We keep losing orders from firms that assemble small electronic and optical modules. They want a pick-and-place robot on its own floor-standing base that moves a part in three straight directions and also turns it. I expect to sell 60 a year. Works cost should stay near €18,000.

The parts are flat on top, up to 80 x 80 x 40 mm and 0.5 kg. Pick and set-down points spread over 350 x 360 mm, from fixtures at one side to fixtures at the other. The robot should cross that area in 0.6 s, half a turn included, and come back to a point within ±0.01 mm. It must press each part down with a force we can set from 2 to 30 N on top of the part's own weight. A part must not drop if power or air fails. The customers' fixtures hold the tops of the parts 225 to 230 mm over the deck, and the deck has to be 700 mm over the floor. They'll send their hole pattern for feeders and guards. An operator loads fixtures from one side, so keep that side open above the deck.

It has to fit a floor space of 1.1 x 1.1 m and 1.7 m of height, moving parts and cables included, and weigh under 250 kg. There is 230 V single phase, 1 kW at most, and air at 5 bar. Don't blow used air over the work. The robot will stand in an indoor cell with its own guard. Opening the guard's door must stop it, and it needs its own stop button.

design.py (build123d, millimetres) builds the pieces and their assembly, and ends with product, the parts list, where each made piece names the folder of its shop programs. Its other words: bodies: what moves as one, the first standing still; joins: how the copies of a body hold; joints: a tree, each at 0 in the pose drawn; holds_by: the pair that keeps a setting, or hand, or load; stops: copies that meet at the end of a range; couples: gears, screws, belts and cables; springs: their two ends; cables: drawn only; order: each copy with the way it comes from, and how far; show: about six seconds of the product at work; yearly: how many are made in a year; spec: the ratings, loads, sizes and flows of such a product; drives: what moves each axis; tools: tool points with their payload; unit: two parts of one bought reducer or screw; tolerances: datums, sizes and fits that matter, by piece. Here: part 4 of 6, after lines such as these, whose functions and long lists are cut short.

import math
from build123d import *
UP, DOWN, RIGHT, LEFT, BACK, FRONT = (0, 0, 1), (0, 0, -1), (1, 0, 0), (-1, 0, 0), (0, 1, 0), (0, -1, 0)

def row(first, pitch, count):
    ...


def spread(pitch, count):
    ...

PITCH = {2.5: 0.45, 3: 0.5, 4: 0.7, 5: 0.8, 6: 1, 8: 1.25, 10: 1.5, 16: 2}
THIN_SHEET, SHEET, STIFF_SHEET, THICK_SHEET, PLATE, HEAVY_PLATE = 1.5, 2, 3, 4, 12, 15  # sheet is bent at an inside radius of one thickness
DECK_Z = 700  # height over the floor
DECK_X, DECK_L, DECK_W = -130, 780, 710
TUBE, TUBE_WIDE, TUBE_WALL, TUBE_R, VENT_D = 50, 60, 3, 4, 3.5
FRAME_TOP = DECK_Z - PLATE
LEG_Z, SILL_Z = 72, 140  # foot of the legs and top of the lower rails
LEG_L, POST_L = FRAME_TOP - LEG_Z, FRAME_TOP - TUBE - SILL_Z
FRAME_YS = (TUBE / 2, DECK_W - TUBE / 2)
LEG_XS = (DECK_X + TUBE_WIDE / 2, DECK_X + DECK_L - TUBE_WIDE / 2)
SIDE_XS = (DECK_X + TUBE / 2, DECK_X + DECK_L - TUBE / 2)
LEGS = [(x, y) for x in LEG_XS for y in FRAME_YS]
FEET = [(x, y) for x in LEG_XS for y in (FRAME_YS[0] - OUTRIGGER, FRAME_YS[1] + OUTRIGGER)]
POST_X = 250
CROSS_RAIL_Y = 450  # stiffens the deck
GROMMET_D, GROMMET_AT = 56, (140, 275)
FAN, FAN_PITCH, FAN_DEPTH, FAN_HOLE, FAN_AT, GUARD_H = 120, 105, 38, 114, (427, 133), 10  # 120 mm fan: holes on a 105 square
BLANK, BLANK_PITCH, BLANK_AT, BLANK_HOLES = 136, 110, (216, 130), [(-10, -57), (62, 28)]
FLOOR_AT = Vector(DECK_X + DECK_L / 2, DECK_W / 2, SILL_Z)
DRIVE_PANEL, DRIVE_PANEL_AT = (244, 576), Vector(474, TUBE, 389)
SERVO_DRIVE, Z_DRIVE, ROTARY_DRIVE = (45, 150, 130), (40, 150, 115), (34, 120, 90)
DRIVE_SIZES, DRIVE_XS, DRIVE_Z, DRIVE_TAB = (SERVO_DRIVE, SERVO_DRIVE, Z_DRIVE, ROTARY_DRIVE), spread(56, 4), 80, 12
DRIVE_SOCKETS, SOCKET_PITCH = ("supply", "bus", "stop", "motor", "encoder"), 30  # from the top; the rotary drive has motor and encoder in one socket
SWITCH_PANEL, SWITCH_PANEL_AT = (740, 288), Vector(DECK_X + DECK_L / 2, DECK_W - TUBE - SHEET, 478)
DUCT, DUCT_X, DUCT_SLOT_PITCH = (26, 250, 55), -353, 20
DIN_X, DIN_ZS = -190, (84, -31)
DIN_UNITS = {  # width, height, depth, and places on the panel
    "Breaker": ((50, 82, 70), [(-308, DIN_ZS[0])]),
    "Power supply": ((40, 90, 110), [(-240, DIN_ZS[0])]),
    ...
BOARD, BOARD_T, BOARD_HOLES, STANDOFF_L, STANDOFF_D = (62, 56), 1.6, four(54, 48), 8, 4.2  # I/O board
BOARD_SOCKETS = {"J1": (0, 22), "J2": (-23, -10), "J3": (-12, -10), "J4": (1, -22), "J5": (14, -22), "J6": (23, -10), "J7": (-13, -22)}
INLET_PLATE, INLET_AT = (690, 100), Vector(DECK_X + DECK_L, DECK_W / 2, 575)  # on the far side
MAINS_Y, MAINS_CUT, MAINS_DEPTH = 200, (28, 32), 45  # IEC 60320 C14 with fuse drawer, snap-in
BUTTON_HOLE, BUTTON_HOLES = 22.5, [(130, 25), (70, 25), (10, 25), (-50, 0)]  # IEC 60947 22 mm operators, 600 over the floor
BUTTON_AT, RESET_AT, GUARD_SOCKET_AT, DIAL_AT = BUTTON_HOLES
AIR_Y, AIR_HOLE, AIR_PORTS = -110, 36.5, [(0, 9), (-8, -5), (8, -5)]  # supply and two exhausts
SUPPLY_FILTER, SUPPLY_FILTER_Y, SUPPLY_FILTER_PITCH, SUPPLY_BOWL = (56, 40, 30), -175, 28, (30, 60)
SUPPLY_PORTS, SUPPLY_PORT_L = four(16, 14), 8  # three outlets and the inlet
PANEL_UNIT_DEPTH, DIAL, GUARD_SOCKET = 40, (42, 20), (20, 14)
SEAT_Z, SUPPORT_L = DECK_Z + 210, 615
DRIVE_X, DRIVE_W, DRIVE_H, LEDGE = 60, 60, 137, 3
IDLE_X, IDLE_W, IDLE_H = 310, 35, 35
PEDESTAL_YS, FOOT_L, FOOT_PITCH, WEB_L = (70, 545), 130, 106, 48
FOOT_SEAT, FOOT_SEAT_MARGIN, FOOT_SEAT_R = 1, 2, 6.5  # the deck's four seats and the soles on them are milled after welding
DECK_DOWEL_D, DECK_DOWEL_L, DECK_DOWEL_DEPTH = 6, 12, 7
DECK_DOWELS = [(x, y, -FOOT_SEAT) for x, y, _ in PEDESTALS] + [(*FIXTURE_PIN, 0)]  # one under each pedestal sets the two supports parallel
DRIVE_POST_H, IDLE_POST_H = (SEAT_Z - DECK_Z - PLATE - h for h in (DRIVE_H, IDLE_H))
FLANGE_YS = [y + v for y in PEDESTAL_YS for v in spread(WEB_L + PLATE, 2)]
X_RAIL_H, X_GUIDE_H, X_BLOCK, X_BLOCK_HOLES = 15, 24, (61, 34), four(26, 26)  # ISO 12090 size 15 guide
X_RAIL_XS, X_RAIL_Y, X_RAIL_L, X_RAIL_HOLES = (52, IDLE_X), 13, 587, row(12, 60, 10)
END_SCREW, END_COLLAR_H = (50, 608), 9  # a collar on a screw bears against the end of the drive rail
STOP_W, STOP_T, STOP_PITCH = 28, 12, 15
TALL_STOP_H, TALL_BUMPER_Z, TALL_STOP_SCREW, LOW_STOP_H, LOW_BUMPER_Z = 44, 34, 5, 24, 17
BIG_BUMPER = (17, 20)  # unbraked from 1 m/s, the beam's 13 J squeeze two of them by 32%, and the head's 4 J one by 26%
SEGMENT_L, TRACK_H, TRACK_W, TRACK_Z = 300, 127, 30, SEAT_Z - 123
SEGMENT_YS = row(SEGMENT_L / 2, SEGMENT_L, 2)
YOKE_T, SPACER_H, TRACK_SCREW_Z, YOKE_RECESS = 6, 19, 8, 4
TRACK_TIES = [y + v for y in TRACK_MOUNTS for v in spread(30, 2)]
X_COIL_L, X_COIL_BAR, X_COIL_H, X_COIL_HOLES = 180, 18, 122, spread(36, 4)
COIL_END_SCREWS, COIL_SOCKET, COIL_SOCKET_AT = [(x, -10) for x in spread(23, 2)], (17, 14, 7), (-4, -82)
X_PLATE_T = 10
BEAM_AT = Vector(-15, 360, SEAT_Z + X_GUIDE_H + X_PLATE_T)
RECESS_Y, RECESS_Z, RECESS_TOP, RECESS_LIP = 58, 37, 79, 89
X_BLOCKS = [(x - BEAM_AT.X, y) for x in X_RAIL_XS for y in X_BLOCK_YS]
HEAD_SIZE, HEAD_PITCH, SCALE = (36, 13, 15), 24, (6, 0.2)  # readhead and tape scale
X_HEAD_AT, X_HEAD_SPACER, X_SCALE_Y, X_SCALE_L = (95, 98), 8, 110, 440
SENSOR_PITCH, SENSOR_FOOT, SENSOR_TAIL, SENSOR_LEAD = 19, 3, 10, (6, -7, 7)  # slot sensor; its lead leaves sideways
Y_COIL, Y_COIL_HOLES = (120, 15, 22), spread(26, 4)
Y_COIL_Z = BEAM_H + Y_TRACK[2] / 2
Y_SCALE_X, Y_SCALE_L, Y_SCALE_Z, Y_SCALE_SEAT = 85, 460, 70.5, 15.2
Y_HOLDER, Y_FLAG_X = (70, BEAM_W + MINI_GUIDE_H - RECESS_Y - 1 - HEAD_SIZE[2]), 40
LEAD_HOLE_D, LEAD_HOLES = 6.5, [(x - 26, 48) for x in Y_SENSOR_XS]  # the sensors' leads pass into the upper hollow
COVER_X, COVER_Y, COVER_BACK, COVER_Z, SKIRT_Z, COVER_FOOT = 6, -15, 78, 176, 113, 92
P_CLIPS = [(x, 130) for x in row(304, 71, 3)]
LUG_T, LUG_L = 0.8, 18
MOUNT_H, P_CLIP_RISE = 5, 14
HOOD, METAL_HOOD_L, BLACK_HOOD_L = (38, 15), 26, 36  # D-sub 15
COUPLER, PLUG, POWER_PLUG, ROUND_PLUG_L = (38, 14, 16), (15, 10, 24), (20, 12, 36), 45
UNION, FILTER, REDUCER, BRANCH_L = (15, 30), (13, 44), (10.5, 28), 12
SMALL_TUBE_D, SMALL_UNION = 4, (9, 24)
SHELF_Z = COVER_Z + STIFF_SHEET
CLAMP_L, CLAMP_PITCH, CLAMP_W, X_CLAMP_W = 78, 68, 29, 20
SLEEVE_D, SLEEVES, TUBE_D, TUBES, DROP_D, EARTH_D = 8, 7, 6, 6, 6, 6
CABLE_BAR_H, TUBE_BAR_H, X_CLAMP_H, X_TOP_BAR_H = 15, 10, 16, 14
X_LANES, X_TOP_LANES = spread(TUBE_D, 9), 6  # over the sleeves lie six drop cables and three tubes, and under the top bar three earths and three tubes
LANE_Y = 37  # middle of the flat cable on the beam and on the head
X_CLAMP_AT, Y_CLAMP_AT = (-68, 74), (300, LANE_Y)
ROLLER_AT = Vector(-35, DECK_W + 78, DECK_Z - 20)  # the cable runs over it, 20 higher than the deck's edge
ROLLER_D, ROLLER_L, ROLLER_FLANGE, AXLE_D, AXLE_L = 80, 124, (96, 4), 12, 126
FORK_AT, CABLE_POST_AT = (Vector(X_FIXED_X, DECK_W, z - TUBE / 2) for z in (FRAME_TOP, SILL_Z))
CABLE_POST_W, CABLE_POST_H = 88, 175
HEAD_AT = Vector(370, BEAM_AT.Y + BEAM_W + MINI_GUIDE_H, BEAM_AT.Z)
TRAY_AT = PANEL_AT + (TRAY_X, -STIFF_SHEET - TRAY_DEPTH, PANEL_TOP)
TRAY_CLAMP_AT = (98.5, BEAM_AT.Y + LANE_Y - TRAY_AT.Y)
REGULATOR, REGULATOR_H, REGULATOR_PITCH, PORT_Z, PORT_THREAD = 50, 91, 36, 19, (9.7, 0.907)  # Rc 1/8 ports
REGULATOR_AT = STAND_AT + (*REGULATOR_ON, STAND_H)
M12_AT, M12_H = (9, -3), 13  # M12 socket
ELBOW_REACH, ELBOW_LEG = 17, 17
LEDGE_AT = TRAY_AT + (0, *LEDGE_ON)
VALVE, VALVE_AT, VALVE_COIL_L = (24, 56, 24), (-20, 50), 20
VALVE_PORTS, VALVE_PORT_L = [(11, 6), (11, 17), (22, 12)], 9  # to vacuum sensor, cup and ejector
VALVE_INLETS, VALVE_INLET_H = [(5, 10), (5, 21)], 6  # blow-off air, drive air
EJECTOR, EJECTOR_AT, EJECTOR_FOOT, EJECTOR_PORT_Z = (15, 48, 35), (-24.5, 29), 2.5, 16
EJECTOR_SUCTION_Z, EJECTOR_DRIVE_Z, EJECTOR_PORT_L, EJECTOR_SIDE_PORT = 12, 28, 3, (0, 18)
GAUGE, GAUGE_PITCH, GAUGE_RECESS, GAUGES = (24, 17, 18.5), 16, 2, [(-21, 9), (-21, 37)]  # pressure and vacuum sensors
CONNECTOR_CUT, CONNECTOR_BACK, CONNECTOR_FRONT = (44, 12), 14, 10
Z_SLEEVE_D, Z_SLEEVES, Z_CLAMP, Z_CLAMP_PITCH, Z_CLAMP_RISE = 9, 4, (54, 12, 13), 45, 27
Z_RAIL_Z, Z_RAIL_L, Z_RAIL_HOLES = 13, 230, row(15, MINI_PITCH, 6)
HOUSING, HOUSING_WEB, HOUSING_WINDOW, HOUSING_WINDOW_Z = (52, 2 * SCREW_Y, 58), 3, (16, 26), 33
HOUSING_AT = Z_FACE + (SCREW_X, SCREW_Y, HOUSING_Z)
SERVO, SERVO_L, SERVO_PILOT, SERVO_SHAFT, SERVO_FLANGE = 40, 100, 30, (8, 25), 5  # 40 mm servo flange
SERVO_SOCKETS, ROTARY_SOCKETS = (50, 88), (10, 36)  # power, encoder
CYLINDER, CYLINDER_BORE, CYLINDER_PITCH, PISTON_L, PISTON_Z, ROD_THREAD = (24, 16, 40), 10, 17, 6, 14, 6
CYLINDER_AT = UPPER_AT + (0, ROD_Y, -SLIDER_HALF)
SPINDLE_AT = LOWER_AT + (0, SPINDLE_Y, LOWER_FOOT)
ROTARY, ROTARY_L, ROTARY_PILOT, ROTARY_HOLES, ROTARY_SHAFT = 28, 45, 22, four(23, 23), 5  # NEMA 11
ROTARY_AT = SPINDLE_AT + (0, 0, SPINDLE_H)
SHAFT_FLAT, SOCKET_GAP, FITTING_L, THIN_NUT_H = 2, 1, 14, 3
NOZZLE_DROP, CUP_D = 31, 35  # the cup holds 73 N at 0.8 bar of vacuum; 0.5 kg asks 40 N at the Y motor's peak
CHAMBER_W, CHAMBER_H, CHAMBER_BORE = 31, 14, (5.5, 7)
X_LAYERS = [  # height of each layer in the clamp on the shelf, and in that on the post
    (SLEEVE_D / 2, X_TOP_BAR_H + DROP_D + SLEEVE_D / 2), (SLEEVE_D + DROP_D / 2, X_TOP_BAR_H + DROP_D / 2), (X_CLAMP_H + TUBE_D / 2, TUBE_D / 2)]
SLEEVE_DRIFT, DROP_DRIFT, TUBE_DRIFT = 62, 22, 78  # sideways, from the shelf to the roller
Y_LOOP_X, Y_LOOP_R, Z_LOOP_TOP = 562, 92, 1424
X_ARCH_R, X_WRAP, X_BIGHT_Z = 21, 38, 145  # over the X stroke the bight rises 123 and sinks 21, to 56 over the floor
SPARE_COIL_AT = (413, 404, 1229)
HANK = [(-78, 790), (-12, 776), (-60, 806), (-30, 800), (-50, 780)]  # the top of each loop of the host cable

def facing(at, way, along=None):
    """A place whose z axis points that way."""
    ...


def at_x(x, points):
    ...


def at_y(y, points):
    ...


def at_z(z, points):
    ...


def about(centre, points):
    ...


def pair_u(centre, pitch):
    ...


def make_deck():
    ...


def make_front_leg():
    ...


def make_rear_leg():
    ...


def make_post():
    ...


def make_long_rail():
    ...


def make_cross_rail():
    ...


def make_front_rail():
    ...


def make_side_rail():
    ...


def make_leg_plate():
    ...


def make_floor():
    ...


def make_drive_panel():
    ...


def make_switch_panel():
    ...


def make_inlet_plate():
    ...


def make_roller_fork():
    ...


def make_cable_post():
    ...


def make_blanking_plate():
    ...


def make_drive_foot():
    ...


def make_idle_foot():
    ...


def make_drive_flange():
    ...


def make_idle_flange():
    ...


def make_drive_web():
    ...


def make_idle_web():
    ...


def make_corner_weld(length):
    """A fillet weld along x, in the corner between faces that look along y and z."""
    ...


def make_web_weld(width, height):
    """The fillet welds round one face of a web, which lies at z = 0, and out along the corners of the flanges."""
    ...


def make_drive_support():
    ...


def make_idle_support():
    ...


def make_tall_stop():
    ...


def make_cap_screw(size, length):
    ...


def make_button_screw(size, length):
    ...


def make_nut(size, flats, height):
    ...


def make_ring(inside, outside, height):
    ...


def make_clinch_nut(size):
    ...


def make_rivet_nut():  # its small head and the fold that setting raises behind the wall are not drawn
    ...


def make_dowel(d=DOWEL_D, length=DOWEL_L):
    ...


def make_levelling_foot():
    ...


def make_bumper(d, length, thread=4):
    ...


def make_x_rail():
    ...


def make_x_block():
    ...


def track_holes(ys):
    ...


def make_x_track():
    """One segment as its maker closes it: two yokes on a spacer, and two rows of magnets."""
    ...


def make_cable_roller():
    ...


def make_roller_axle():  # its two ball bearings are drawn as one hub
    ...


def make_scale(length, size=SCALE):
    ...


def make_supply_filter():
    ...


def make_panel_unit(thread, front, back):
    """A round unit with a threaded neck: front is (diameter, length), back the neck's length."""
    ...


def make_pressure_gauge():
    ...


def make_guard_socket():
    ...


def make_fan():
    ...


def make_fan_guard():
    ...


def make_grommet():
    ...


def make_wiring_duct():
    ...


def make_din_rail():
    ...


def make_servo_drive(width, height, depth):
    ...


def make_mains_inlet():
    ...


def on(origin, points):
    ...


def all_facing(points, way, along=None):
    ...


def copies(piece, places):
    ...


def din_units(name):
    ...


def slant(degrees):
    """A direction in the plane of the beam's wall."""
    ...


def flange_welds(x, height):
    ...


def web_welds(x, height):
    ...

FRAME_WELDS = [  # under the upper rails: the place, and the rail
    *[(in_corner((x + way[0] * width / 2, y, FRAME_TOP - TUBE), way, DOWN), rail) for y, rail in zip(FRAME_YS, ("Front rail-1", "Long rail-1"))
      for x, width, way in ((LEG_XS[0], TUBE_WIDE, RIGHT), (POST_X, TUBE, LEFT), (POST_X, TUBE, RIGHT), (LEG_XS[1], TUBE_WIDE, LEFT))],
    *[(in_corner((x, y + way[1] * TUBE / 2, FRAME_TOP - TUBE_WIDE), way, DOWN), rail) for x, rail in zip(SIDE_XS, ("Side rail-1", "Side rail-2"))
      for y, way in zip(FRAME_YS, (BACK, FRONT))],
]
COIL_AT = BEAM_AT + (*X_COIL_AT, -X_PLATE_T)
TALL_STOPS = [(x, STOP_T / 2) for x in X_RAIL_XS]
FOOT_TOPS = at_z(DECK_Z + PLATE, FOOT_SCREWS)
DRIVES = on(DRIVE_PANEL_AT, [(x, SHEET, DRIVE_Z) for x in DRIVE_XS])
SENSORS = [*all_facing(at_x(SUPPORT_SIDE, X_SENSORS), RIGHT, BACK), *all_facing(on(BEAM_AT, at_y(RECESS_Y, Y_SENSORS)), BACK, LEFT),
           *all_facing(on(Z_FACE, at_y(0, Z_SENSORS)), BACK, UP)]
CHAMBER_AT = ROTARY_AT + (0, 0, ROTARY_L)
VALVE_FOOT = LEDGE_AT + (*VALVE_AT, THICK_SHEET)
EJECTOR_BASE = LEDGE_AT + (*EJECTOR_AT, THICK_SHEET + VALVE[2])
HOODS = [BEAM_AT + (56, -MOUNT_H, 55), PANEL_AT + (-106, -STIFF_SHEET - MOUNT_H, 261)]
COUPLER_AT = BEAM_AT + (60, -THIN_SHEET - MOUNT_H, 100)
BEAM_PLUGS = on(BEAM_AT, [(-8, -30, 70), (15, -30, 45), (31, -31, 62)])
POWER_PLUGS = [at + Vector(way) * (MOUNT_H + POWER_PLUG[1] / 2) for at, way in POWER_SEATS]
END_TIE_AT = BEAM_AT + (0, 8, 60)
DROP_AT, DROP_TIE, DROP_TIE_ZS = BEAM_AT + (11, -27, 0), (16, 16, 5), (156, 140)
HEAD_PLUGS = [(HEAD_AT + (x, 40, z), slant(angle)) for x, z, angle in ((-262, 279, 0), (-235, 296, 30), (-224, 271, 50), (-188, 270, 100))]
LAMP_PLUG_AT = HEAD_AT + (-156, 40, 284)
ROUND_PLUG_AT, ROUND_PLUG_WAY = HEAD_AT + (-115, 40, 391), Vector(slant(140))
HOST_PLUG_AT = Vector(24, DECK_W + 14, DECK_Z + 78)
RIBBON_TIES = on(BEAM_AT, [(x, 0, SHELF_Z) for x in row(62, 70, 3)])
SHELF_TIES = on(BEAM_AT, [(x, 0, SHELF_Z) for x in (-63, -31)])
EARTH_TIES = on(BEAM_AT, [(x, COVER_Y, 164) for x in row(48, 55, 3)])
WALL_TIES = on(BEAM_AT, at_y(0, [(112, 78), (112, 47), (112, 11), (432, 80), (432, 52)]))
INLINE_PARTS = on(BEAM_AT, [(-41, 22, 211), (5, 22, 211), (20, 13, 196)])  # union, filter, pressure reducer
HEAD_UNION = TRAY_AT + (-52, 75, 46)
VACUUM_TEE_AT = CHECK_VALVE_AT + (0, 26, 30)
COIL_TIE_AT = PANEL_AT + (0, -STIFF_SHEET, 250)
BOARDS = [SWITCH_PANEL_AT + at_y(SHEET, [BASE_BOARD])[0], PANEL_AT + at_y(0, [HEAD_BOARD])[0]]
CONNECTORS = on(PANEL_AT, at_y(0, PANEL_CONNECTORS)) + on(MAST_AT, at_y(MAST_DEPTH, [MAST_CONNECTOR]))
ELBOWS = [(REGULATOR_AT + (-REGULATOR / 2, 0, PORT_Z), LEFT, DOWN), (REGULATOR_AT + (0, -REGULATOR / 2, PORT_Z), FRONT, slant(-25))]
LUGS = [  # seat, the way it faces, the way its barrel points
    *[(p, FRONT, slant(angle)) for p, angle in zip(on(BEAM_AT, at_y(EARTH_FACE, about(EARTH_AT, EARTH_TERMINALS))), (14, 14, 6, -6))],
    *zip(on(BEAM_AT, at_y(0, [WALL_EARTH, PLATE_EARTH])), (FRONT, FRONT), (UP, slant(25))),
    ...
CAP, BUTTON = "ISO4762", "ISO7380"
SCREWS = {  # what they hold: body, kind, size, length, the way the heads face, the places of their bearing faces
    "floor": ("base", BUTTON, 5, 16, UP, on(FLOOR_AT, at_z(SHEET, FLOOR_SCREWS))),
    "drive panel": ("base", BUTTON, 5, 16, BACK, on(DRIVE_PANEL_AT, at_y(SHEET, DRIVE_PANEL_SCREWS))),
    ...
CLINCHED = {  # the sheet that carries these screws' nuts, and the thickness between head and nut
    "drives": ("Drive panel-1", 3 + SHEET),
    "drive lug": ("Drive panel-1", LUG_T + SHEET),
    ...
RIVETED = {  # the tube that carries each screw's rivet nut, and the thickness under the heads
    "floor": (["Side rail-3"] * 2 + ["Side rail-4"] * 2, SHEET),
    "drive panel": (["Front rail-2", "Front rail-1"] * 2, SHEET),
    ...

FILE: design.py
def clinch_nuts(size):
    return copies(make_clinch_nut(size), [facing(p - Vector(SCREWS[seat][4]) * grip, -Vector(SCREWS[seat][4]))
                                          for seat, (_, grip) in CLINCHED.items() if SCREWS[seat][2] == size for p in SCREWS[seat][5]])


def rivet_nuts():
    return copies(make_rivet_nut(), [facing(p - Vector(SCREWS[seat][4]) * grip, SCREWS[seat][4]) for seat, (_, grip) in RIVETED.items() for p in SCREWS[seat][5]])


def nut_copies(seat):
    size = SCREWS[seat][2]
    seats, piece = (list(RIVETED), "Rivet nut") if seat in RIVETED else (list(CLINCHED), f"Clinch nut M{size}")
    first = sum(len(SCREWS[other][5]) for other in seats[:seats.index(seat)] if SCREWS[other][2] == size) + 1
    return named(piece, first, first + len(SCREWS[seat][5]) - 1)


def screws(kind, size, length):
    """All screws of one size, in the order of the table."""
    piece = (make_cap_screw if kind == CAP else make_button_screw)(size, length)
    return [facing(p, way) * piece for _, *sort, way, points in SCREWS.values() if sort == [kind, size, length] for p in points]


def screw_piece(kind, size, length):
    return f"{'Cap' if kind == CAP else 'Button'} screw M{size}x{length}"


def screw_copies(seat):
    before = list(SCREWS.values())[:list(SCREWS).index(seat)]
    first = sum(len(other[5]) for other in before if other[1:4] == SCREWS[seat][1:4]) + 1
    return named(screw_piece(*SCREWS[seat][1:4]), first, first + len(SCREWS[seat][5]) - 1)


def named(piece, first=1, last=None):
    return [f"{piece}-{k}" for k in range(first, (last or first) + 1)]


# ================================================================ cables and tubes
WHITE, BLACK, GREY, YELLOW, CLEAR_TUBE = "#f0eee8 plastic", "black rubber", "#55585c plastic", "#f7c400 plastic", "#d9d8c8 plastic"
TEAL, GREEN_YELLOW, BLUE, RED, PINK = "#14998c plastic", "#c9c41e plastic", "#2f7fd0 plastic", "#b5342c plastic", "#d0407a plastic"


def run(d, finish, *way):
    """A cable through corners, each rounded. A name says which body the corners after it are on; a corner's fourth number is the length of its bend's legs."""
    corners = []
    for item in way:
        if isinstance(item, str):
            body = item
        else:
            x, y, z, *leg = item
            corners.append((body, Vector(x, y, z), leg))
    sides = [b[1] - a[1] for a, b in zip(corners, corners[1:])]
    turns = [0, *(math.tan(math.radians(a.get_angle(b)) / 2) for a, b in zip(sides, sides[1:])), 0]
    through = [(*corners[0][:2], sides[0])]
    for k, (body, corner, leg) in enumerate(corners[1:-1], 1):
        room = min(sides[j].length * turns[k] / (turns[j] + turns[j + 1] + 1e-9) for j in (k - 1, k))
        length = min(room, *(leg or [4 * d * max(1, turns[k])]))
        for side, sign in ((sides[k - 1], -1), (sides[k], 1)):
            point = corner + side.normalized() * (sign * length)
            if (point - through[-1][1]).length > 0.5:
                through.append((body, point, side))
    if (corners[-1][1] - through[-1][1]).length > 0.01:
        through.append((*corners[-1][:2], sides[-1]))
    return {"d": d, "finish": finish, "through": [[body, [round(v, 2) for v in p], [round(v, 4) for v in side.normalized()]] for body, p, side in through]}


def lead_out(at, way, length):
    return [Vector(at), Vector(at) + Vector(way) * length]


def lead_in(at, way, length):
    return lead_out(at, way, length)[::-1]


def terminal(name, x, side, copy=0):
    """A terminal of a unit on the DIN rails: side 1 is its upper row, -1 its lower."""
    (_, height, depth), places = DIN_UNITS[name]
    return SWITCH_PANEL_AT + (places[copy][0] + x, 15 - depth, places[copy][1] + side * (height / 2 - 7))


def drive_socket(axis, socket, x=0):
    k = "XYZR".index(axis)
    _, height, depth = DRIVE_SIZES[k]
    return DRIVES[k] + (x, depth, height / 2 - SOCKET_PITCH * (DRIVE_SOCKETS.index(socket) + 0.5))


def inlet_unit(at):
    """The back of a unit in the inlet plate."""
    return INLET_AT + (SHEET - PANEL_UNIT_DEPTH, *at)


def sensor_lead(k, length):
    x, y, z = SENSOR_LEAD
    return [(SENSORS[k] * Pos(x + out, y, z)).position for out in (0, length)]


def board_socket(board, name):
    x, z = BOARD_SOCKETS[name]
    return BOARDS[board] + (x, -STANDOFF_L - BOARD_T, z)


def lug_end(k, length):
    seat, way, along = LUGS[k]
    return lead_in(seat + Vector(way) * 3.5 + Vector(along) * LUG_L, along, length)


def elbow_end(k, length):
    seat, way, along = ELBOWS[k]
    return lead_in(seat + Vector(way) * ELBOW_REACH + Vector(along) * ELBOW_LEG, along, length)


def link(d, finish, a, b, y):
    """A wire between two sockets that face along y, by way of the plane at that y."""
    return run(d, finish, "base", a, (a.X, y, a.Z), (b.X, y, b.Z), b)


def x_loop(start, lane, layer, drift):
    """From a socket in the base, over the post and down through its clamp, round the hanging bight, over the roller and through the clamp on the shelf."""
    rise, stand_off = X_LAYERS[layer]
    clamp = BEAM_AT + (X_CLAMP_AT[0] + lane, X_CLAMP_AT[1], SHELF_Z + rise)
    x, y, top = CABLE_POST_AT + (lane, THICK_SHEET + stand_off, CABLE_POST_H)
    aisle, floor = 500 - 60 * layer + lane, SILL_Z + SHEET + stand_off
    arch, roller = X_ARCH_R + stand_off, ROLLER_D / 2 + rise
    bight, wrap = (ROLLER_AT.Y + roller - y) / 2, roller * math.tan(math.radians(X_WRAP / 2))
    return ["base", *start, (start[-1].X, aisle, start[-1].Z), (start[-1].X, aisle, floor + 8), (x, aisle, floor + 8), (x, y - 2 * arch, floor),
            (x, y - 2 * arch, top + arch, arch), (x, y, top + arch, arch), (x, y, X_BIGHT_Z - bight, bight), (x, y + 2 * bight, X_BIGHT_Z - bight, bight),
            (clamp.X + drift, y + 2 * bight, ROLLER_AT.Z + wrap, wrap), "beam", (clamp.X, clamp.Y + 60 + rise / 2, clamp.Z, 30), (*clamp - (0, 7, 0), 7)]


def y_loop(y, inside):
    """Along the cover, through the clamp, round the rolling bend and through the clamp on the head; the tubes run inside the sleeves."""
    shelf, gap, clamp = BEAM_AT.Z + SHELF_Z, inside * (SLEEVE_D + TUBE_D) / 2, BEAM_AT.X + Y_CLAMP_AT[0]
    low, high = shelf + SLEEVE_D / 2 + gap, shelf + SLEEVE_D / 2 + 2 * Y_LOOP_R - gap
    held = shelf + CABLE_BAR_H + TUBE_D / 2 if inside else low
    top = TRAY_AT + (TRAY_CLAMP_AT[0], 0, TUBE_D / 2 if inside else TUBE_BAR_H + SLEEVE_D / 2)
    return [(24, y, low + MOUNT_H, 12), (210, y, low + MOUNT_H, 16), (clamp - 32, y, held, 16), (clamp + 32, y, held, 16), (clamp + 110, y, low),
            (Y_LOOP_X - gap, y, low, Y_LOOP_R), (Y_LOOP_X - gap, y, high, Y_LOOP_R), "head", (top.X + CLAMP_W, y, top.Z, CLAMP_W / 2)]


def z_loop(lane, inside):
    """Over the upright bend from the head's panel to the mast."""
    near, far = CONNECTORS[1] + (lane, Z_SLEEVE_D / 2 + inside, 0), CONNECTORS[2] + (lane, -Z_SLEEVE_D / 2 - inside, 0)
    return [(near.X, near.Y, 1312, 20), (near.X + 22, near.Y - 18, Z_LOOP_TOP - inside, 45), (near.X + 22, far.Y - 4, Z_LOOP_TOP - inside, 45), "slider", (far.X, far.Y, 1300, 14)]


def spare_coil(r, turns, lane):
    """Spare length, tied to the head's panel and coiled in front of it; it ends in the right-hand connector."""
    x, y, z = SPARE_COIL_AT
    corners = [(x + r * u, y + 6 * (turn + k / 4), z + r * v, r) for turn in range(turns) for k, (u, v) in enumerate([(1, -1), (1, 1), (-1, 1), (-1, -1)])]
    end = Vector(x + r, CONNECTORS[1].Y - CONNECTOR_FRONT, CONNECTORS[1].Z)
    tie = on(COIL_TIE_AT + (0, -MOUNT_H - 3, lane), [(-50, -24, 0), (-22, 0, 0), (14, 0, 0)])
    return [*tie, *corners, (end.X, y + 6 * turns, z - r, r), (end.X, y + 6 * turns, end.Z), end]


def base_wiring():
    inlet = INLET_AT + (SHEET - MAINS_DEPTH, MAINS_Y, 0)
    breaker, fan = terminal("Breaker", 0, 1), board_socket(0, "J2")
    host, hank = terminal("Controller", 30, 1), DECK_W + 12
    earths = [(lug_end(8, 30), 260), (lug_end(11, 40), 200), (lead_in(inlet - (0, 0, 10), LEFT, 30), 110), (lug_end(9, 30), 70), (lug_end(10, 20), 34)]
    return [
        *[run(4, GREEN_YELLOW, "base", *lead_out(terminal("Terminal block", x, -1), FRONT, out), *end) for x, (end, out) in zip(row(-15, 10, 5), earths)],
        run(8, BLACK, "base", *lead_out(inlet, LEFT, 40), (inlet.X - 60, 500, 620), (breaker.X, 500, 620), breaker),
        link(6, BLACK, terminal("Breaker", -10, -1), terminal("Contactor", -5, 1), 570),
        link(5, BLACK, terminal("Breaker", 10, -1), terminal("Power supply", -5, -1), 540),
        link(6, BLACK, terminal("Contactor", -5, -1), terminal("Contactor", -5, -1, 1), 570),
        link(6, BLACK, terminal("Contactor", -5, 1, 1), terminal("Terminal block", -35, 1), 570),
        link(8, BLACK, terminal("Terminal block", 35, 1), drive_socket("X", "supply", -9), 330),
        link(4, BLUE, terminal("Power supply", 15, -1), terminal("Controller", -30, -1), 520),
        link(5, GREY, terminal("Controller", 10, -1), drive_socket("X", "bus", -9), 350),
        link(5, GREY, terminal("Controller", 40, -1), board_socket(0, "J1"), 560),
        *[link(6, BLACK, drive_socket(a, "supply", 9), drive_socket(b, "supply", -9), 205) for a, b in ("XY", "YZ")],
        *[link(5, GREY, drive_socket(a, "bus", 9), drive_socket(b, "bus", -9), 205) for a, b in ("XY", "YZ", "ZR")],
        run(3, BLACK, "base", *lead_out((FAN_AT[0], FAN_AT[1] + FAN / 2 - 1, FRAME_TOP - 25), BACK, 30), (fan.X, 400, fan.Z), fan),
        *[run(3, BLACK, "base", *lead, lead[1] - (0, 0, 70), (GROMMET_AT[0], GROMMET_AT[1] + v, 800), (GROMMET_AT[0], GROMMET_AT[1] + v, 600), *lead_in(board_socket(0, socket), FRONT, 60))
          for lead, v, socket in zip([sensor_lead(k, 12) for k in range(3)], spread(5, 3), ("J4", "J5", "J6"))],
        # the host cable is tied in a hank for transport; it is undone and laid to the host before the axes run
        run(8, BLACK, "base", host, host - (0, 30, 0), (host.X - 50, host.Y - 30, 630), (host.X - 50, hank, 630), (-70, hank, 630),
            *[corner for k, (x, z) in enumerate(HANK) for corner in ((x - 27, hank + 3 * k, z), (x + 27, hank + 3 * k, z), (-24, hank + 3 * k + 4, 655), (-86, hank + 3 * k + 4, 655))],
            (-60, HOST_PLUG_AT.Y, HOST_PLUG_AT.Z), HOST_PLUG_AT - (7, 0, 0)),
    ]


def stop_circuit():
    supply, guard, reset, button, status = (terminal("Safety relay", x, 1) for x in spread(10, 5))
    first_coil, second_coil, feedback, torque_off, rotary_supply = (terminal("Safety relay", x, -1) for x in spread(10, 5))
    return [
        link(4, BLUE, terminal("Power supply", -15, 1), supply, 545),
        *[run(5, BLACK, "base", inlet_unit(at), (end.X, inlet_unit(at).Y, end.Z), end) for at, end in ((BUTTON_AT, button), (RESET_AT, reset), (GUARD_SOCKET_AT, guard))],
        link(3, RED, first_coil, terminal("Contactor", 15, 1), 550),
        link(3, RED, second_coil, terminal("Contactor", 15, 1, 1), 545),
        link(4, RED, feedback, terminal("Contactor", 15, -1, 1), 535),  # two cores, through both mirror contacts and back
        link(4, RED, terminal("Contactor", 5, -1, 1), terminal("Contactor", 15, -1), 555),
        link(4, GREY, torque_off, drive_socket("X", "stop", -9), 300),
        *[link(4, GREY, drive_socket(a, "stop", 9), drive_socket(b, "stop", -9), 205) for a, b in ("XY", "YZ", "ZR")],
        link(4, BLUE, rotary_supply, drive_socket("R", "supply"), 315),
        link(3, GREY, status, terminal("Controller", -30, 1), 550),
    ]


def flat_cable():
    """Seven sleeves from the drives, the earth terminals and the controller to the head."""
    z, motor = TRAY_AT.Z + TUBE_BAR_H + SLEEVE_D / 2, HOUSING_AT + (-SERVO / 2 - 6, 0, HOUSING[2])
    power, encoder = (motor + (0, 0, socket) for socket in SERVO_SOCKETS)
    starts = [drive_socket("Y", "motor"), terminal("Terminal block", 35, -1), drive_socket("R", "motor"), terminal("Controller", -10, -1),
              drive_socket("Y", "encoder"), drive_socket("Z", "motor"), drive_socket("Z", "encoder")]
    sleeves = []
    for k, (start, lane) in enumerate(zip(starts, spread(SLEEVE_D, SLEEVES))):
        r, y, plug = 49 - lane, BEAM_AT.Y + LANE_Y + lane, CONNECTORS[0] + (0, CONNECTOR_BACK, 0)
        x = TRAY_AT.X + TRAY_CLAMP_AT[0] - CLAMP_W / 2 - r
        if k == 0:
            end = [(x, plug.Y + 22, z), (x, plug.Y + 22, plug.Z), *lead_in(POWER_PLUGS[1] + (0, 0, POWER_PLUG[2] / 2), UP, 12)]
        elif k == 1:
            end = [(x, plug.Y + 27, z), (x, plug.Y + 27, plug.Z), *lug_end(12, 14)]
        elif k < 5:
            end = [(x, plug.Y + 27, z), (x, plug.Y + 27, plug.Z - 2), (x, plug.Y, plug.Z - 2)]
        elif k == 5:
            end = [(x, power.Y, power.Z + 4), power]
        else:
            end = [(x, plug.Y - 6, z), (x, encoder.Y + 8, encoder.Z), encoder]
        shelf = BEAM_AT + (X_CLAMP_AT[0] + lane, LANE_Y + lane - 22, SHELF_Z + SLEEVE_D / 2)
        sleeves.append(run(SLEEVE_D, WHITE, *x_loop([start], lane, 0, SLEEVE_DRIFT), (*shelf, r), (-20, shelf.Y, shelf.Z + MOUNT_H), *y_loop(y, 0), (x, y, z, r), *end))
    return sleeves


def tube_ribbon():
    """Air to the regulator, blow-off air, the gauge's line, the ejector's drive air, and its two exhausts, which keep used air away from the work."""
    z = TRAY_AT.Z + TUBE_D / 2
    *outlets, inlet = on(INLET_AT, at_x(-SUPPLY_FILTER[0] - SUPPLY_PORT_L, about((SUPPLY_FILTER_Y, 0), SUPPLY_PORTS)))
    supply, *exhausts = (inlet_unit(at) for at in about((AIR_Y, 0), AIR_PORTS))
    blow_off, drive_air = on(VALVE_FOOT, at_z(VALVE[2] + VALVE_INLET_H, VALVE_INLETS))
    front_port, side_port = on(EJECTOR_BASE, [(0, -EJECTOR[1] / 2 - EJECTOR_PORT_L, EJECTOR_PORT_Z), (EJECTOR[0] / 2 + EJECTOR_PORT_L, *EJECTOR_SIDE_PORT)])
    lines = [  # the port in the base, and the end on the head
        (outlets[0], [(246, 382, z), (206, 402, 1326), *elbow_end(0, 16)]),
        (outlets[1], [(244, 388, z), (208, 406, 1312), *lead_in(blow_off, UP, 36)]),
        (inlet_unit(DIAL_AT), [(246, 394, z), (206, 384, 1313), (116, 384, 1324), *lead_in(HEAD_UNION, LEFT, 46)]),
        (outlets[2], [(246, 400, z), (212, 420, 1319), *lead_in(drive_air, UP, 44)]),
        (exhausts[0], [(236, 406, z), (212, 386, 1336), (198, 346, 1336), *lead_in(front_port, FRONT, 42)]),
        (exhausts[1], [side_port]),
    ]
    union, air_filter, reducer = INLINE_PARTS
    inline = [(union - (UNION[1] / 2, 0, 0), air_filter + (FILTER[1] / 2, 0, 0)), on(reducer, at_z(0, pair_u((0, 0), REDUCER[1])))]
    tubes = [run(TUBE_D, YELLOW, "base", supply, (inlet.X - 24, supply.Y, supply.Z), *lead_in(inlet, LEFT, 24))]
    for k, ((port, end), lane, x_lane) in enumerate(zip(lines, spread(TUBE_D, TUBES), X_LANES[-TUBES:])):
        y, x = BEAM_AT.Y + LANE_Y + lane, BEAM_AT.X + X_CLAMP_AT[0] + x_lane
        along = y_loop(y, 1)
        if k < len(inline):
            enter, leave = inline[k]
            sidestep = [(enter.X - 28, union.Y, enter.Z), enter - (6, 0, 0)] if k else []
            shelf = [(x, union.Y + 38, reducer.Z + 2), (x, union.Y, enter.Z, 18), *sidestep, enter, *lead_out(leave, RIGHT, 7), (RIBBON_TIES[0].X - 2, *along[0][1:])]
        else:
            shelf = [(x, y - 12, along[0][2]), along[0]]
        start, layer = [port, Vector(inlet.X - 32 - 7 * k, port.Y, port.Z)], 2 if x_lane in X_LANES[:X_TOP_LANES] else 1
        tubes.append(run(TUBE_D, YELLOW, *x_loop(start, x_lane, layer, TUBE_DRIFT if layer == 2 else SLEEVE_DRIFT), *shelf, *along[1:], *end))
    return tubes


def beam_wiring():
    coil = COIL_AT + (-TRACK_W / 2, 12 - X_COIL_L / 2, -X_COIL_BAR / 2)
    hood, coupler = HOODS[0] - (0, HOOD[1] / 2, 0), COUPLER_AT - (0, COUPLER[2] / 2, 0)
    top = [lead_in(p + (0, 0, PLUG[2] / 2), UP, 14) for p in BEAM_PLUGS]
    drops = [  # source, place in the bundle, end
        (terminal("Controller", -20, -1), (-5, -3), top[0]),
        (drive_socket("X", "motor"), (0, -6), lead_in(POWER_PLUGS[0] + (0, 0, POWER_PLUG[2] / 2), UP, 30)),
        (terminal("Controller", 0, -1), (-5, 3), top[2]),
        (terminal("Controller", 20, -1), (0, 0), top[1]),
        (drive_socket("X", "encoder", -9), (5, -3), [(-7, hood.Y, hood.Z + 14), hood + (-HOOD[0] / 2, 0, 14)]),
        (drive_socket("X", "encoder", 9), (5, 3), [(-1, 340, coupler.Z), coupler - (COUPLER[0] / 2, 0, 0)]),
    ]
    clamp_x, wall_y, tie = BEAM_AT.X + X_CLAMP_AT[0], BEAM_AT.Y - MOUNT_H - 2.5, SHELF_TIES[1]
    wires = [run(DROP_D, WHITE, *x_loop([start], lane, 1, DROP_DRIFT), (clamp_x - 18 + lane / 3, tie.Y + a, 1138 + b), (tie.X + 12, tie.Y + a, 1138 + b),
                 (DROP_AT.X + b, DROP_AT.Y + a, 1138 + b), (DROP_AT.X + b, DROP_AT.Y + a, 1074, 7), *end)
             for (start, (a, b), end), lane in zip(drops, X_LANES)]
    for lane, (a, b), lug in zip(X_LANES, ((-5.2, 0), (0, -3), (0, 3)), (0, 1, 1)):  # two stacked lugs are drawn as one
        y, z, reach = EARTH_TIES[0].Y - MOUNT_H - EARTH_D / 2 + a, EARTH_TIES[0].Z + b, 29 + b / 2
        corner, barrel = lug_end(lug, reach)
        wires.append(run(EARTH_D, TEAL, *x_loop([terminal("Terminal block", -5 + 10 * lane / 6, -1)], lane, 2, TUBE_DRIFT), (clamp_x + lane, 378 + lane, 1150),
                         (tie.X + 12, 378 + lane, 1150), (-8, y + 3 + b, 1148), (16 + b / 2, y, z, 14), (160, y, z, 14), (corner.X - 5, y - 4, 1132 + lug + b / 2), corner - (0, 0.8 * reach, 0), barrel))
    clip = BEAM_AT + (P_CLIPS[0][0], COVER_Y - 3.5, P_CLIPS[0][1] + P_CLIP_RISE)
    for start, side, end, reach in ((2, -2, 5, 22), (3, 2, 4, 6)):
        x = WALL_TIES[3].X + side
        wires.append(run(4, GREEN_YELLOW, "beam", *lug_end(start, 20)[::-1], (clip.X - 20, clip.Y, clip.Z + side, 14), (380, clip.Y, clip.Z + side, 12), (x, clip.Y, clip.Z + 6 + side, 17 + side),
                         (x, clip.Y, 1056, 10), (x, wall_y, 1036, 9), (x, wall_y, 991, 6), *lug_end(end, reach)))
    head = BEAM_AT + (X_HEAD_AT[0], X_HEAD_AT[1] - HEAD_SIZE[0] / 2, -X_PLATE_T - X_HEAD_SPACER - 4)
    socket = COIL_AT + (COIL_SOCKET_AT[0] + COIL_SOCKET[0] / 2, COIL_SOCKET_AT[1], COIL_SOCKET[2] / 2)
    wires += [
        run(6, BLACK, "beam", *lead_out(POWER_PLUGS[0] - (0, 0, POWER_PLUG[2] / 2), DOWN, 6), *lead_in(coil, slant(150), 20)),
        run(4, BLACK, "beam", hood - (0, 0, BLACK_HOOD_L), (hood.X, socket.Y, socket.Z), socket),
        run(5, BLACK, "beam", coupler + (COUPLER[0] / 2, 0, 0), (WALL_TIES[0].X, wall_y, coupler.Z), (WALL_TIES[0].X, wall_y, head.Z), *lead_in(head, FRONT, 40)),
    ]
    for k, (plug, hole, lane) in enumerate(zip(BEAM_PLUGS, on(BEAM_AT, at_y(RECESS_Y, LEAD_HOLES)), spread(3, 3))):  # the Y sensors' leads lie inside the beam
        tied_at, floor = END_TIE_AT + (-MOUNT_H - 2, 0, -lane), hole - (0, 17 + lane, 0)
        wires.append(run(3, WHITE if k == 2 else BLACK, "beam", plug + (0, PLUG[1] / 2, 3), *([(plug.X, 343, tied_at.Z)] if k else []), (tied_at.X, 343, tied_at.Z),
                         (tied_at.X, 402 - lane, tied_at.Z), (tied_at.X, 412 - lane, 1052 + lane), (10, 402 - lane, 1052 + lane), (70, floor.Y, floor.Z), floor,
                         hole + (0, SENSOR_LEAD[2], 0), sensor_lead(3 + k, 0)[0]))
    return wires

def head_wiring():
    front, hood = CONNECTORS[0] - (0, CONNECTOR_FRONT, 0), HOODS[1] - (0, HOOD[1] / 2, 0)
    readhead = HEAD_AT + (-HEAD_SIZE[0] / 2, -Y_HOLDER[1] - HEAD_SIZE[2] / 2, Y_SCALE_Z)
    mast, gauges = CONNECTORS[2] + (0, -7, -8), on(LEDGE_AT, at_z(-GAUGE[2], GAUGES))
    solenoids, tail = VALVE_FOOT + (0, -VALVE[1] / 2 - VALVE_COIL_L, 16), ROUND_PLUG_AT + ROUND_PLUG_WAY * ROUND_PLUG_L
    y = SPARE_COIL_AT[1]
    loose = [*lead_out(tail, ROUND_PLUG_WAY, 14), (158, tail.Y, 1370, 30), (172, tail.Y, 1326), (200, tail.Y, 1292), (184, tail.Y, 1254)]
    coil, bond = HEAD_AT + (-Y_COIL[0] / 2, -Y_COIL[1] / 2, Y_COIL_Z), lug_end(13, 26)[::-1]
    return [
        run(6, BLACK, "head", POWER_PLUGS[1] - (0, 0, POWER_PLUG[2] / 2), (POWER_PLUGS[1].X, POWER_PLUGS[1].Y, coil.Z), *lead_in(coil, LEFT, 30)),
        run(3, WHITE, "head", *lead_out(front + (14, 0, 0), FRONT, 10), hood + (0, -4, METAL_HOOD_L)),
        run(5, BLACK, "head", hood - (0, 0, BLACK_HOOD_L), (hood.X, 449, 1120), (hood.X, 449, readhead.Z), (hood.X + 40, readhead.Y, readhead.Z), readhead),
        run(4, GREY, "head", *lead_out(front + (18, 0, 3), FRONT, 30), *lead_in(board_socket(1, "J1"), FRONT, 30)),
        run(6, BLACK, "head", front + (-10, 0, -2), (front.X - 10, y + 20, front.Z - 2), (front.X - 10, y + 20, COIL_TIE_AT.Z - 6), *spare_coil(34, 4, -6)),
        run(6, BLACK, "head", front + (-3, 0, -2), (front.X - 3, y + 24, front.Z - 2), (front.X - 3, y + 24, COIL_TIE_AT.Z), *spare_coil(28, 4, 0)),
        run(5, BLACK, "head", *lead_out(board_socket(1, "J6"), FRONT, 40), (292, y + 13, COIL_TIE_AT.Z + 12), *spare_coil(22, 4, 6)[1:]),
        run(EARTH_D, TEAL, "head", *bond, (290, 412, bond[0].Z + 12), (290, 412, 1188), *lug_end(7, 61)),
        run(4, GREEN_YELLOW, "head", *lug_end(6, 24)[::-1], *lug_end(14, 15)),
        run(4, WHITE, "head", *lead_out(REGULATOR_AT + (M12_AT[0] + 26, M12_AT[1], REGULATOR_H + M12_H + 13), RIGHT, 15), (304, 388, 1430, 30), (296, 467, 1345), (296, 467, front.Z), (front.X + 24, 467, front.Z)),
        *[run(1.5, PINK, "head", *lead_out(solenoids + (u, 0, 0), FRONT, 12), (206 + u / 3, 369, 1238), (212, 410, 1198 + u / 3), (280, 428, 1198 + u / 3), *lead_in(board_socket(1, socket), FRONT, 18))
          for u, socket in ((-6, "J2"), (6, "J3"))],
        run(3, BLACK, "head", *lead_out(gauges[0], DOWN, 34), (280, 420, 1193), *lead_in(board_socket(1, "J7"), FRONT, 24)),
        run(5, WHITE, "head", gauges[1], (202, 436, 1170), (238, 432, 1170), *lead_in(front + (-18, 0, 0), FRONT, 18)),
        *[run(3, BLACK, "head", *lead, lead[1] + (-12 - 5 * k, 0, 14), (279 - 5 * k, 470, 1220), *lead_in(CONNECTORS[0] + (20 - 5 * k, 7, -8), DOWN, 10))
          for k, lead in enumerate([sensor_lead(7, 6), sensor_lead(6, 6)])],
        *[run(Z_SLEEVE_D, WHITE, "head", CONNECTORS[1] + (lane, Z_SLEEVE_D / 2, 8), *z_loop(lane, 0), CONNECTORS[2] + (lane, -Z_SLEEVE_D / 2, 8)) for lane in spread(Z_SLEEVE_D, Z_SLEEVES)],
        *[run(4, BLACK, "slider", *lead_out(mast + (u, 0, 0), DOWN, 55), "floater", *lead_in(ROTARY_AT + (ROTARY / 2 + 5, 0, v), RIGHT, 44 + u)) for u, v in zip((8, 0), ROTARY_SOCKETS)],
        run(3, BLACK, "slider", *lead_out(mast - (8, 0, 0), DOWN, 45), *lead_in(CYLINDER_AT + (2, CYLINDER[1] / 2 + 4, 14), (2, 1, 0), 25)),
        run(5, BLACK, "head", *lead_out(ROUND_PLUG_AT, -ROUND_PLUG_WAY, 50), (294, 496, front.Z), (front.X + 20, 496, front.Z - 30), (front.X + 20, 474, front.Z - 4)),
        run(7, BLACK, "head", *loose, HEAD_PLUGS[3][0] + Vector(HEAD_PLUGS[3][1]) * (PLUG[2] / 2)),  # the harness for an optional camera and lamp hangs unplugged
        *[run(2, finish, "head", *loose, *lead_in(at + Vector(way) * (PLUG[2] / 2), way, 14)) for (at, way), finish in zip(HEAD_PLUGS, (BLACK, BLUE, RED))],
        run(4, BLACK, "head", *loose, *lead_in(LAMP_PLUG_AT - (PLUG[2] / 2, 0, 0), LEFT, 18)),
    ]


def head_tubes():
    sensor, cup, drive_air = on(VALVE_FOOT, at_x(-VALVE[0] / 2 - VALVE_PORT_L, VALVE_PORTS))
    suction, nozzle = on(EJECTOR_BASE, [(0, EJECTOR[1] / 2 + EJECTOR_PORT_L, z) for z in (EJECTOR_SUCTION_Z, EJECTOR_DRIVE_Z)])
    d, tee = SMALL_TUBE_D, VACUUM_TEE_AT
    inside = (Z_SLEEVE_D + d) / 2
    return [
        run(TUBE_D, YELLOW, "head", *elbow_end(1, 28)[::-1], (292, 400, 1338), (240, HEAD_UNION.Y, HEAD_UNION.Z), HEAD_UNION),
        run(d, CLEAR_TUBE, "head", *lead_out(HEAD_UNION + (0, BRANCH_L, 0), BACK, 14), (215, 455, 1331), (260, 455, 1312), (416, 462, 1312), *z_loop(-7, inside)[1:3], "slider", (420, 528, 1290),
            *lead_in(CYLINDER_AT + (0, 0, CYLINDER[2] + 10), UP, 40)),
        run(d, CLEAR_TUBE, "head", *lead_out(HEAD_UNION - (0, 0, BRANCH_L), DOWN, 20), *lead_in(LEDGE_AT + (GAUGES[0][0] - GAUGE[0] / 2, GAUGES[0][1] + 5, -12), LEFT, 19)),
        run(d, CLEAR_TUBE, "head", *lead_out(cup, LEFT, 34), (142, tee.Y, tee.Z, 26), tee + (26, 0, 0), (256, 461, 1312), (411, 467, 1312), *z_loop(-12, inside)[1:3], "slider", (414, 532, 1290),
            "floater", *lead_in(CHAMBER_AT + (0, 0, CHAMBER_H + FITTING_L), UP, 60)),
        run(d, CLEAR_TUBE, "head", suction, (tee.X, tee.Y, suction.Z), tee - (0, 0, BRANCH_L)),  # through the check valve
        run(d, CLEAR_TUBE, "head", *lead_out(drive_air, LEFT, 28), (148, 462, 1304), *lead_in(nozzle, BACK, 21)),
        run(3, CLEAR_TUBE, "head", *lead_out(sensor, LEFT, 20), (150, 470, 1322, 24), (116, 466, 1290, 24), (124, 456, 1232, 28), *lead_in(LEDGE_AT + (GAUGES[1][0] - GAUGE[0] / 2, GAUGES[1][1] + 5, -12), LEFT, 20)),
    ]


# ================================================================ product
STEEL, GALVANISED, STAINLESS, ALUMINIUM = "mild steel S235", "galvanised steel DX51D", "stainless steel 304", "aluminium 6061-T6"
PAINT, ANODISED, TRACK_FINISH = "#e4e5e2 paint", "aluminium", "#7d6e64 paint"
X_GUIDE, Y_GUIDE, Z_GUIDE = "linear guide size 15, 587 long, two blocks", "miniature linear guide 15H, 600 long, two blocks", f"miniature linear guide 15H, {Z_RAIL_L} long, two blocks"
LOWER_Y_GUIDE = "miniature linear guide 15H, 560 long, two blocks"
X_MOTOR = "ironless linear motor, 150 N, 600 N peak, with Hall sensors, thermistor and two closed 300 track segments"
Y_MOTOR = "ironless linear motor 78.5 x 25.4, 70 N, 280 N peak, 576 track"
Z_MOTOR = "AC servo motor 200 V 50 W, 0.16 N m, 40 flange, with 24 V brake and 20-bit encoder"
R_MOTOR = "hollow-shaft brushless servo motor NEMA 11, 24 V, 0.06 N m, with encoder"
BALL_SCREW, BEARING = "ball screw 8 x 5 with flanged nut", "angular-contact ball bearing 706, 6 x 17 x 6"
SPINDLE_BEARING = "shielded deep-groove ball bearing 606, 6 x 17 x 6"
FORCE_CYLINDER, VALVES = "low-friction air cylinder 10 x 5 with position switch", "twin 2/2 solenoid valve 24 V 1 W, one normally open, one normally shut with a sensor port"
D_SUB, STOP_BUTTON, AIR_CONNECTOR = "D-sub 15 connector pair with hoods", "emergency stop button 22 mm, 2 NC", "three-tube panel connector for 6 mm tube"
CABLE_ROLLER = "flanged cable roller 80 x 124 on ball bearings, axle tapped M5"


def made(material, finish, *names):
    return {name: {"folder": name.lower().replace(" ", "_"), "material": material, "finish": finish} for name in names}


def bought(what, material, finish, grams, *threads):
    return {"bought": what, "material": material, "finish": finish, "grams": grams, **({"threads": sum(threads, [])} if threads else {})}


def threads(way, points, d, length, pitch=None, male=False):
    """Threads that run from these points into a face that looks that way."""
    return [{"male": male, "d": d, "pitch": pitch or PITCH[d], "from": list(p), "to": list(Vector(p) - Vector(way) * length)} for p in points]


def stud(d, length, pitch=None, z=0):
    return threads(UP, [(0, 0, z)], d, length, pitch, male=True)


def put(names, way=None, travel=40):
    names = [names] if isinstance(names, str) else names
    return {"put": names, "from": list(way), "travel": travel} if way else {"put": names}


def screw_down(seat, *path):
    """Screws that sit inside the machine are brought to their holes along a path."""
    return {"put": screw_copies(seat), "path": path} if path else put(screw_copies(seat), SCREWS[seat][4], SCREWS[seat][3] + 8)


def clinch(seat, side=None):
    """Presses the nuts into their sheet; under a flange they come from one side."""
    way = -Vector(SCREWS[seat][4])
    return {"put": nut_copies(seat), "path": [way * 5, Vector(side) * 100]} if side else put(nut_copies(seat), way, 100)


def aside(name, steps, way=None, travel=60, path=None):
    """Built on the bench, then put on as one."""
    return [{"group": name, "steps": steps}, {"put": ["@" + name], "path": path} if path else put("@" + name, way, travel)]


def behind_front_rails(names):
    """Lower and upper fasteners in turn, led past the side rails."""
    return [{"put": names[k::2], "path": [(0, 26, 0), (0, 0, rise), OUT_OF_BASE]} for k, rise in enumerate((100, -100))]


def tied(names):
    return {"put": names, "in_place": "tied"}


def laid(names):
    """Weld metal runs in molten."""
    return {"put": names, "in_place": "poured"}


def joined(how, firsts, seconds):
    return [[a, b, how] for a, b in zip(firsts, seconds * len(firsts) if len(seconds) == 1 else seconds, strict=True)]


def body(name, *members):
    listed = [copy for member in members for copy in ([member] if isinstance(member, str) else member)]
    return listed + [copy for seat, screw in SCREWS.items() if screw[0] == name for copy in screw_copies(seat) + (nut_copies(seat) if seat in CLINCHED else [])]


def bearing(k):
    return [f"Bearing outer ring-{k}", f"Bearing inner ring-{k}"]


def support_welds(side):
    """Fillet welds all round the flanges and webs."""
    plates = [(f"{side} flange-{k}", (k + 1) // 2) for k in range(1, 5)]
    return [*[[plate, other, "weld"] for plate, k in plates for other in (f"{side} foot-{k}", f"{side} web-{k}", f"{side} support-1")],
            *[[f"{side} web-{k}", other, "weld"] for k in (1, 2) for other in (f"{side} foot-{k}", f"{side} support-1")],
            *[[f"{side} {plate} weld-{k + 1}", f"{side} {plate}-{k // 2 + 1}", "weld"] for plate, count in (("flange", 8), ("web", 4)) for k in range(count)]]


def support_steps(side):
    return aside(f"{side.lower()} support", [put(f"{side} support-1"), put(named(f"{side} web", 1, 2), DOWN), put(named(f"{side} flange", 1, 4), DOWN, 200),
                                             put(named(f"{side} foot", 1, 2), DOWN), laid(named(f"{side} web weld", 1, 4) + named(f"{side} flange weld", 1, 8))], UP)


def track_segment(k):
    return put([f"X track-{k}", *named("Track screw", (k - 1) * len(TRACK_TIES) + 1, k * len(TRACK_TIES))], LEFT, 60)


FRAME_LEGS = ["Front leg-1", "Rear leg-1", "Front leg-2", "Rear leg-2"]
BEAM_TIES = named("Ribbon tie", 1, 3) + named("Bundle tie", 1, 3) + named("Lead tie", 1, 5) + ["Coupler tie-1", "Hood tie-1"]
X_COIL = ["X coil-1", "Coil socket-1", *named("Coil screw", 1, 2)]
OUT_OF_BASE = (-800, 0, 0)
TOOL_POINT = SPINDLE_AT - (0, 0, NOZZLE_DROP)


if __name__ == "__main__":
    assembly = Compound(children=[
        Pos(0, 0, DECK_Z) * make_deck(),  # Deck-1
        *copies(make_front_leg(), [(x, FRAME_YS[0], LEG_Z + LEG_L / 2) for x in LEG_XS]),  # Front leg
        *copies(make_rear_leg(), [(x, FRAME_YS[1], LEG_Z + LEG_L / 2) for x in LEG_XS]),  # Rear leg
        *copies(make_front_rail(), [facing((FLOOR_AT.X, FRAME_YS[0], z - TUBE / 2), RIGHT, DOWN) for z in (FRAME_TOP, SILL_Z)]),  # Front rail
        *copies(make_long_rail(), [facing((FLOOR_AT.X, FRAME_YS[1], z - TUBE / 2), RIGHT, DOWN) for z in (FRAME_TOP, SILL_Z)]),  # Long rail
        *copies(make_side_rail(), [facing((x, DECK_W / 2, z - TUBE_WIDE / 2), BACK, way) for z, way in ((FRAME_TOP, DOWN), (SILL_Z, UP)) for x in SIDE_XS]),  # Side rail
        facing((FLOOR_AT.X, CROSS_RAIL_Y, FRAME_TOP - TUBE / 2), RIGHT, DOWN) * make_cross_rail(),  # Cross rail-1
        *copies(make_post(), [facing((POST_X, y, SILL_Z + POST_L / 2), UP, way) for y, way in zip(FRAME_YS, (LEFT, RIGHT))]),  # Post
        *copies(make_corner_weld(TUBE - 2 * TUBE_R), [place for place, _ in FRAME_WELDS]),  # Frame weld
        *copies(make_leg_plate(), [facing(p, UP, way) for p, way in zip(at_z(LEG_Z, LEGS), (LEFT, RIGHT) * 2)]),  # Leg plate
        *copies(make_levelling_foot(), at_z(0, FEET)),  # Levelling foot
        *copies(make_nut(16, 24, 14.8), all_facing(at_z(LEG_Z - HEAVY_PLATE, FEET), DOWN)),  # Foot nut
        Pos(FLOOR_AT) * make_floor(),  # Floor-1
        Pos(DRIVE_PANEL_AT) * make_drive_panel(),  # Drive panel-1
        *copies(make_servo_drive(*SERVO_DRIVE), all_facing(DRIVES[:2], BACK, LEFT)),  # Servo drive
        facing(DRIVES[2], BACK, LEFT) * make_servo_drive(*Z_DRIVE),  # Z drive-1
        facing(DRIVES[3], BACK, LEFT) * make_servo_drive(*ROTARY_DRIVE),  # Rotary drive-1
        Pos(SWITCH_PANEL_AT) * make_switch_panel(),  # Switch panel-1
        facing(SWITCH_PANEL_AT + (DUCT_X, 0, 0), FRONT, RIGHT) * make_wiring_duct(),  # Wiring duct-1
        *copies(make_din_rail(), all_facing(on(SWITCH_PANEL_AT, [(DIN_X, 0, z) for z in DIN_ZS]), FRONT, RIGHT)),  # DIN rail
        *din_units("Breaker"),  # Breaker
        *din_units("Power supply"),  # Power supply
        *din_units("Safety relay"),  # Safety relay
        *din_units("Controller"),  # Controller
        *din_units("Contactor"),  # Contactor
        *din_units("Terminal block"),  # Terminal block
        Pos(INLET_AT) * make_inlet_plate(),  # Inlet plate-1
        facing(INLET_AT + (SHEET, MAINS_Y, 0), RIGHT, BACK) * make_mains_inlet(),  # Mains inlet-1
        facing(INLET_AT + (SHEET, *BUTTON_AT), RIGHT) * make_panel_unit(22, (40, 30), PANEL_UNIT_DEPTH),  # Stop button-1
        facing(INLET_AT + (SHEET, *RESET_AT), RIGHT) * make_panel_unit(22, (24, 12), PANEL_UNIT_DEPTH),  # Reset button-1
        facing(INLET_AT + (SHEET, *GUARD_SOCKET_AT), RIGHT) * make_guard_socket(),  # Guard socket-1
        facing(INLET_AT + (SHEET, *DIAL_AT), RIGHT, UP) * make_pressure_gauge(),  # Pressure gauge-1
        *copies(make_nut(22, 27, 5), all_facing(on(INLET_AT, at_x(0, BUTTON_HOLES)), LEFT)),  # Button nut
        facing(INLET_AT + (SHEET, AIR_Y, 0), RIGHT) * make_panel_unit(36, (36, 16), PANEL_UNIT_DEPTH),  # Air connector-1
        facing(INLET_AT + (0, AIR_Y, 0), LEFT) * make_nut(36, 41, 6),  # Air connector nut-1
        Pos(INLET_AT + (0, SUPPLY_FILTER_Y, 0)) * make_supply_filter(),  # Supply filter-1
        Pos(FORK_AT) * make_roller_fork(),  # Roller fork-1
        facing(ROLLER_AT, RIGHT) * make_roller_axle(),  # Roller axle-1
        facing(ROLLER_AT, RIGHT) * make_cable_roller(),  # Cable roller-1
        Pos(CABLE_POST_AT) * make_cable_post(),  # Cable post-1
        Pos(*FAN_AT, FRAME_TOP) * make_fan(),  # Fan-1
        Pos(*FAN_AT, DECK_Z) * make_fan_guard(),  # Fan guard-1
        Pos(*BLANK_AT, DECK_Z) * make_blanking_plate(),  # Blanking plate-1
        Pos(*GROMMET_AT, DECK_Z) * make_grommet(),  # Grommet-1

        *copies(make_dowel(DECK_DOWEL_D, DECK_DOWEL_L), on((0, 0, DECK_Z - DECK_DOWEL_DEPTH), DECK_DOWELS)),  # Deck dowel
        *copies(make_drive_foot(), [(DRIVE_X, y, DECK_Z - FOOT_SEAT) for y in PEDESTAL_YS]),  # Drive foot
        *copies(make_drive_flange(), [(DRIVE_X, y, DECK_Z + PLATE) for y in FLANGE_YS]),  # Drive flange
        *copies(make_drive_web(), [facing((DRIVE_X, y, DECK_Z + PLATE), UP, BACK) for y in PEDESTAL_YS]),  # Drive web
        Pos(DRIVE_X, 0, SEAT_Z) * make_drive_support(),  # Drive support-1
        *copies(make_corner_weld(DRIVE_W), flange_welds(DRIVE_X, DRIVE_POST_H)),  # Drive flange weld
        *copies(make_web_weld(DRIVE_W, DRIVE_POST_H), web_welds(DRIVE_X, DRIVE_POST_H)),  # Drive web weld
        *copies(make_idle_foot(), [(IDLE_X, y, DECK_Z - FOOT_SEAT) for y in PEDESTAL_YS]),  # Idle foot
        *copies(make_idle_flange(), [(IDLE_X, y, DECK_Z + PLATE) for y in FLANGE_YS]),  # Idle flange
        *copies(make_idle_web(), [facing((IDLE_X, y, DECK_Z + PLATE), UP, BACK) for y in PEDESTAL_YS]),  # Idle web
        Pos(IDLE_X, 0, SEAT_Z) * make_idle_support(),  # Idle support-1
        *copies(make_corner_weld(IDLE_W), flange_welds(IDLE_X, IDLE_POST_H)),  # Idle flange weld
        *copies(make_web_weld(IDLE_W, IDLE_POST_H), web_welds(IDLE_X, IDLE_POST_H)),  # Idle web weld
        *copies(make_ring(8.4, 16, 1.6), FOOT_TOPS),  # Foot washer
        *copies(make_x_rail(), [facing((x, X_RAIL_Y, SEAT_Z), UP, BACK) for x in X_RAIL_XS]),  # X rail
        *copies(make_x_block(), all_facing(on(BEAM_AT, at_z(-X_PLATE_T - X_GUIDE_H, X_BLOCKS)), UP, BACK)),  # X block
        Pos(*END_SCREW, SEAT_Z) * make_ring(4.3, 8, END_COLLAR_H),  # End collar-1
        *copies(make_x_track(), [(0, y, TRACK_Z) for y in SEGMENT_YS]),  # X track
        *copies(make_cap_screw(5, 25), [facing(p, LEFT) for y in SEGMENT_YS for p in on((YOKE_RECESS, y, TRACK_Z), track_holes(TRACK_TIES))]),  # Track screw
        facing((BEAM_AT.X + X_HEAD_AT[0], X_SCALE_Y, SEAT_Z), UP, BACK) * make_scale(X_SCALE_L),  # X scale-1
        *copies(make_tall_stop(), at_z(SEAT_Z, TALL_STOPS)),  # Tall stop
        *copies(make_bumper(*BIG_BUMPER), [facing((x, STOP_T, SEAT_Z + TALL_BUMPER_Z), BACK) for x in X_RAIL_XS]),  # Bumper
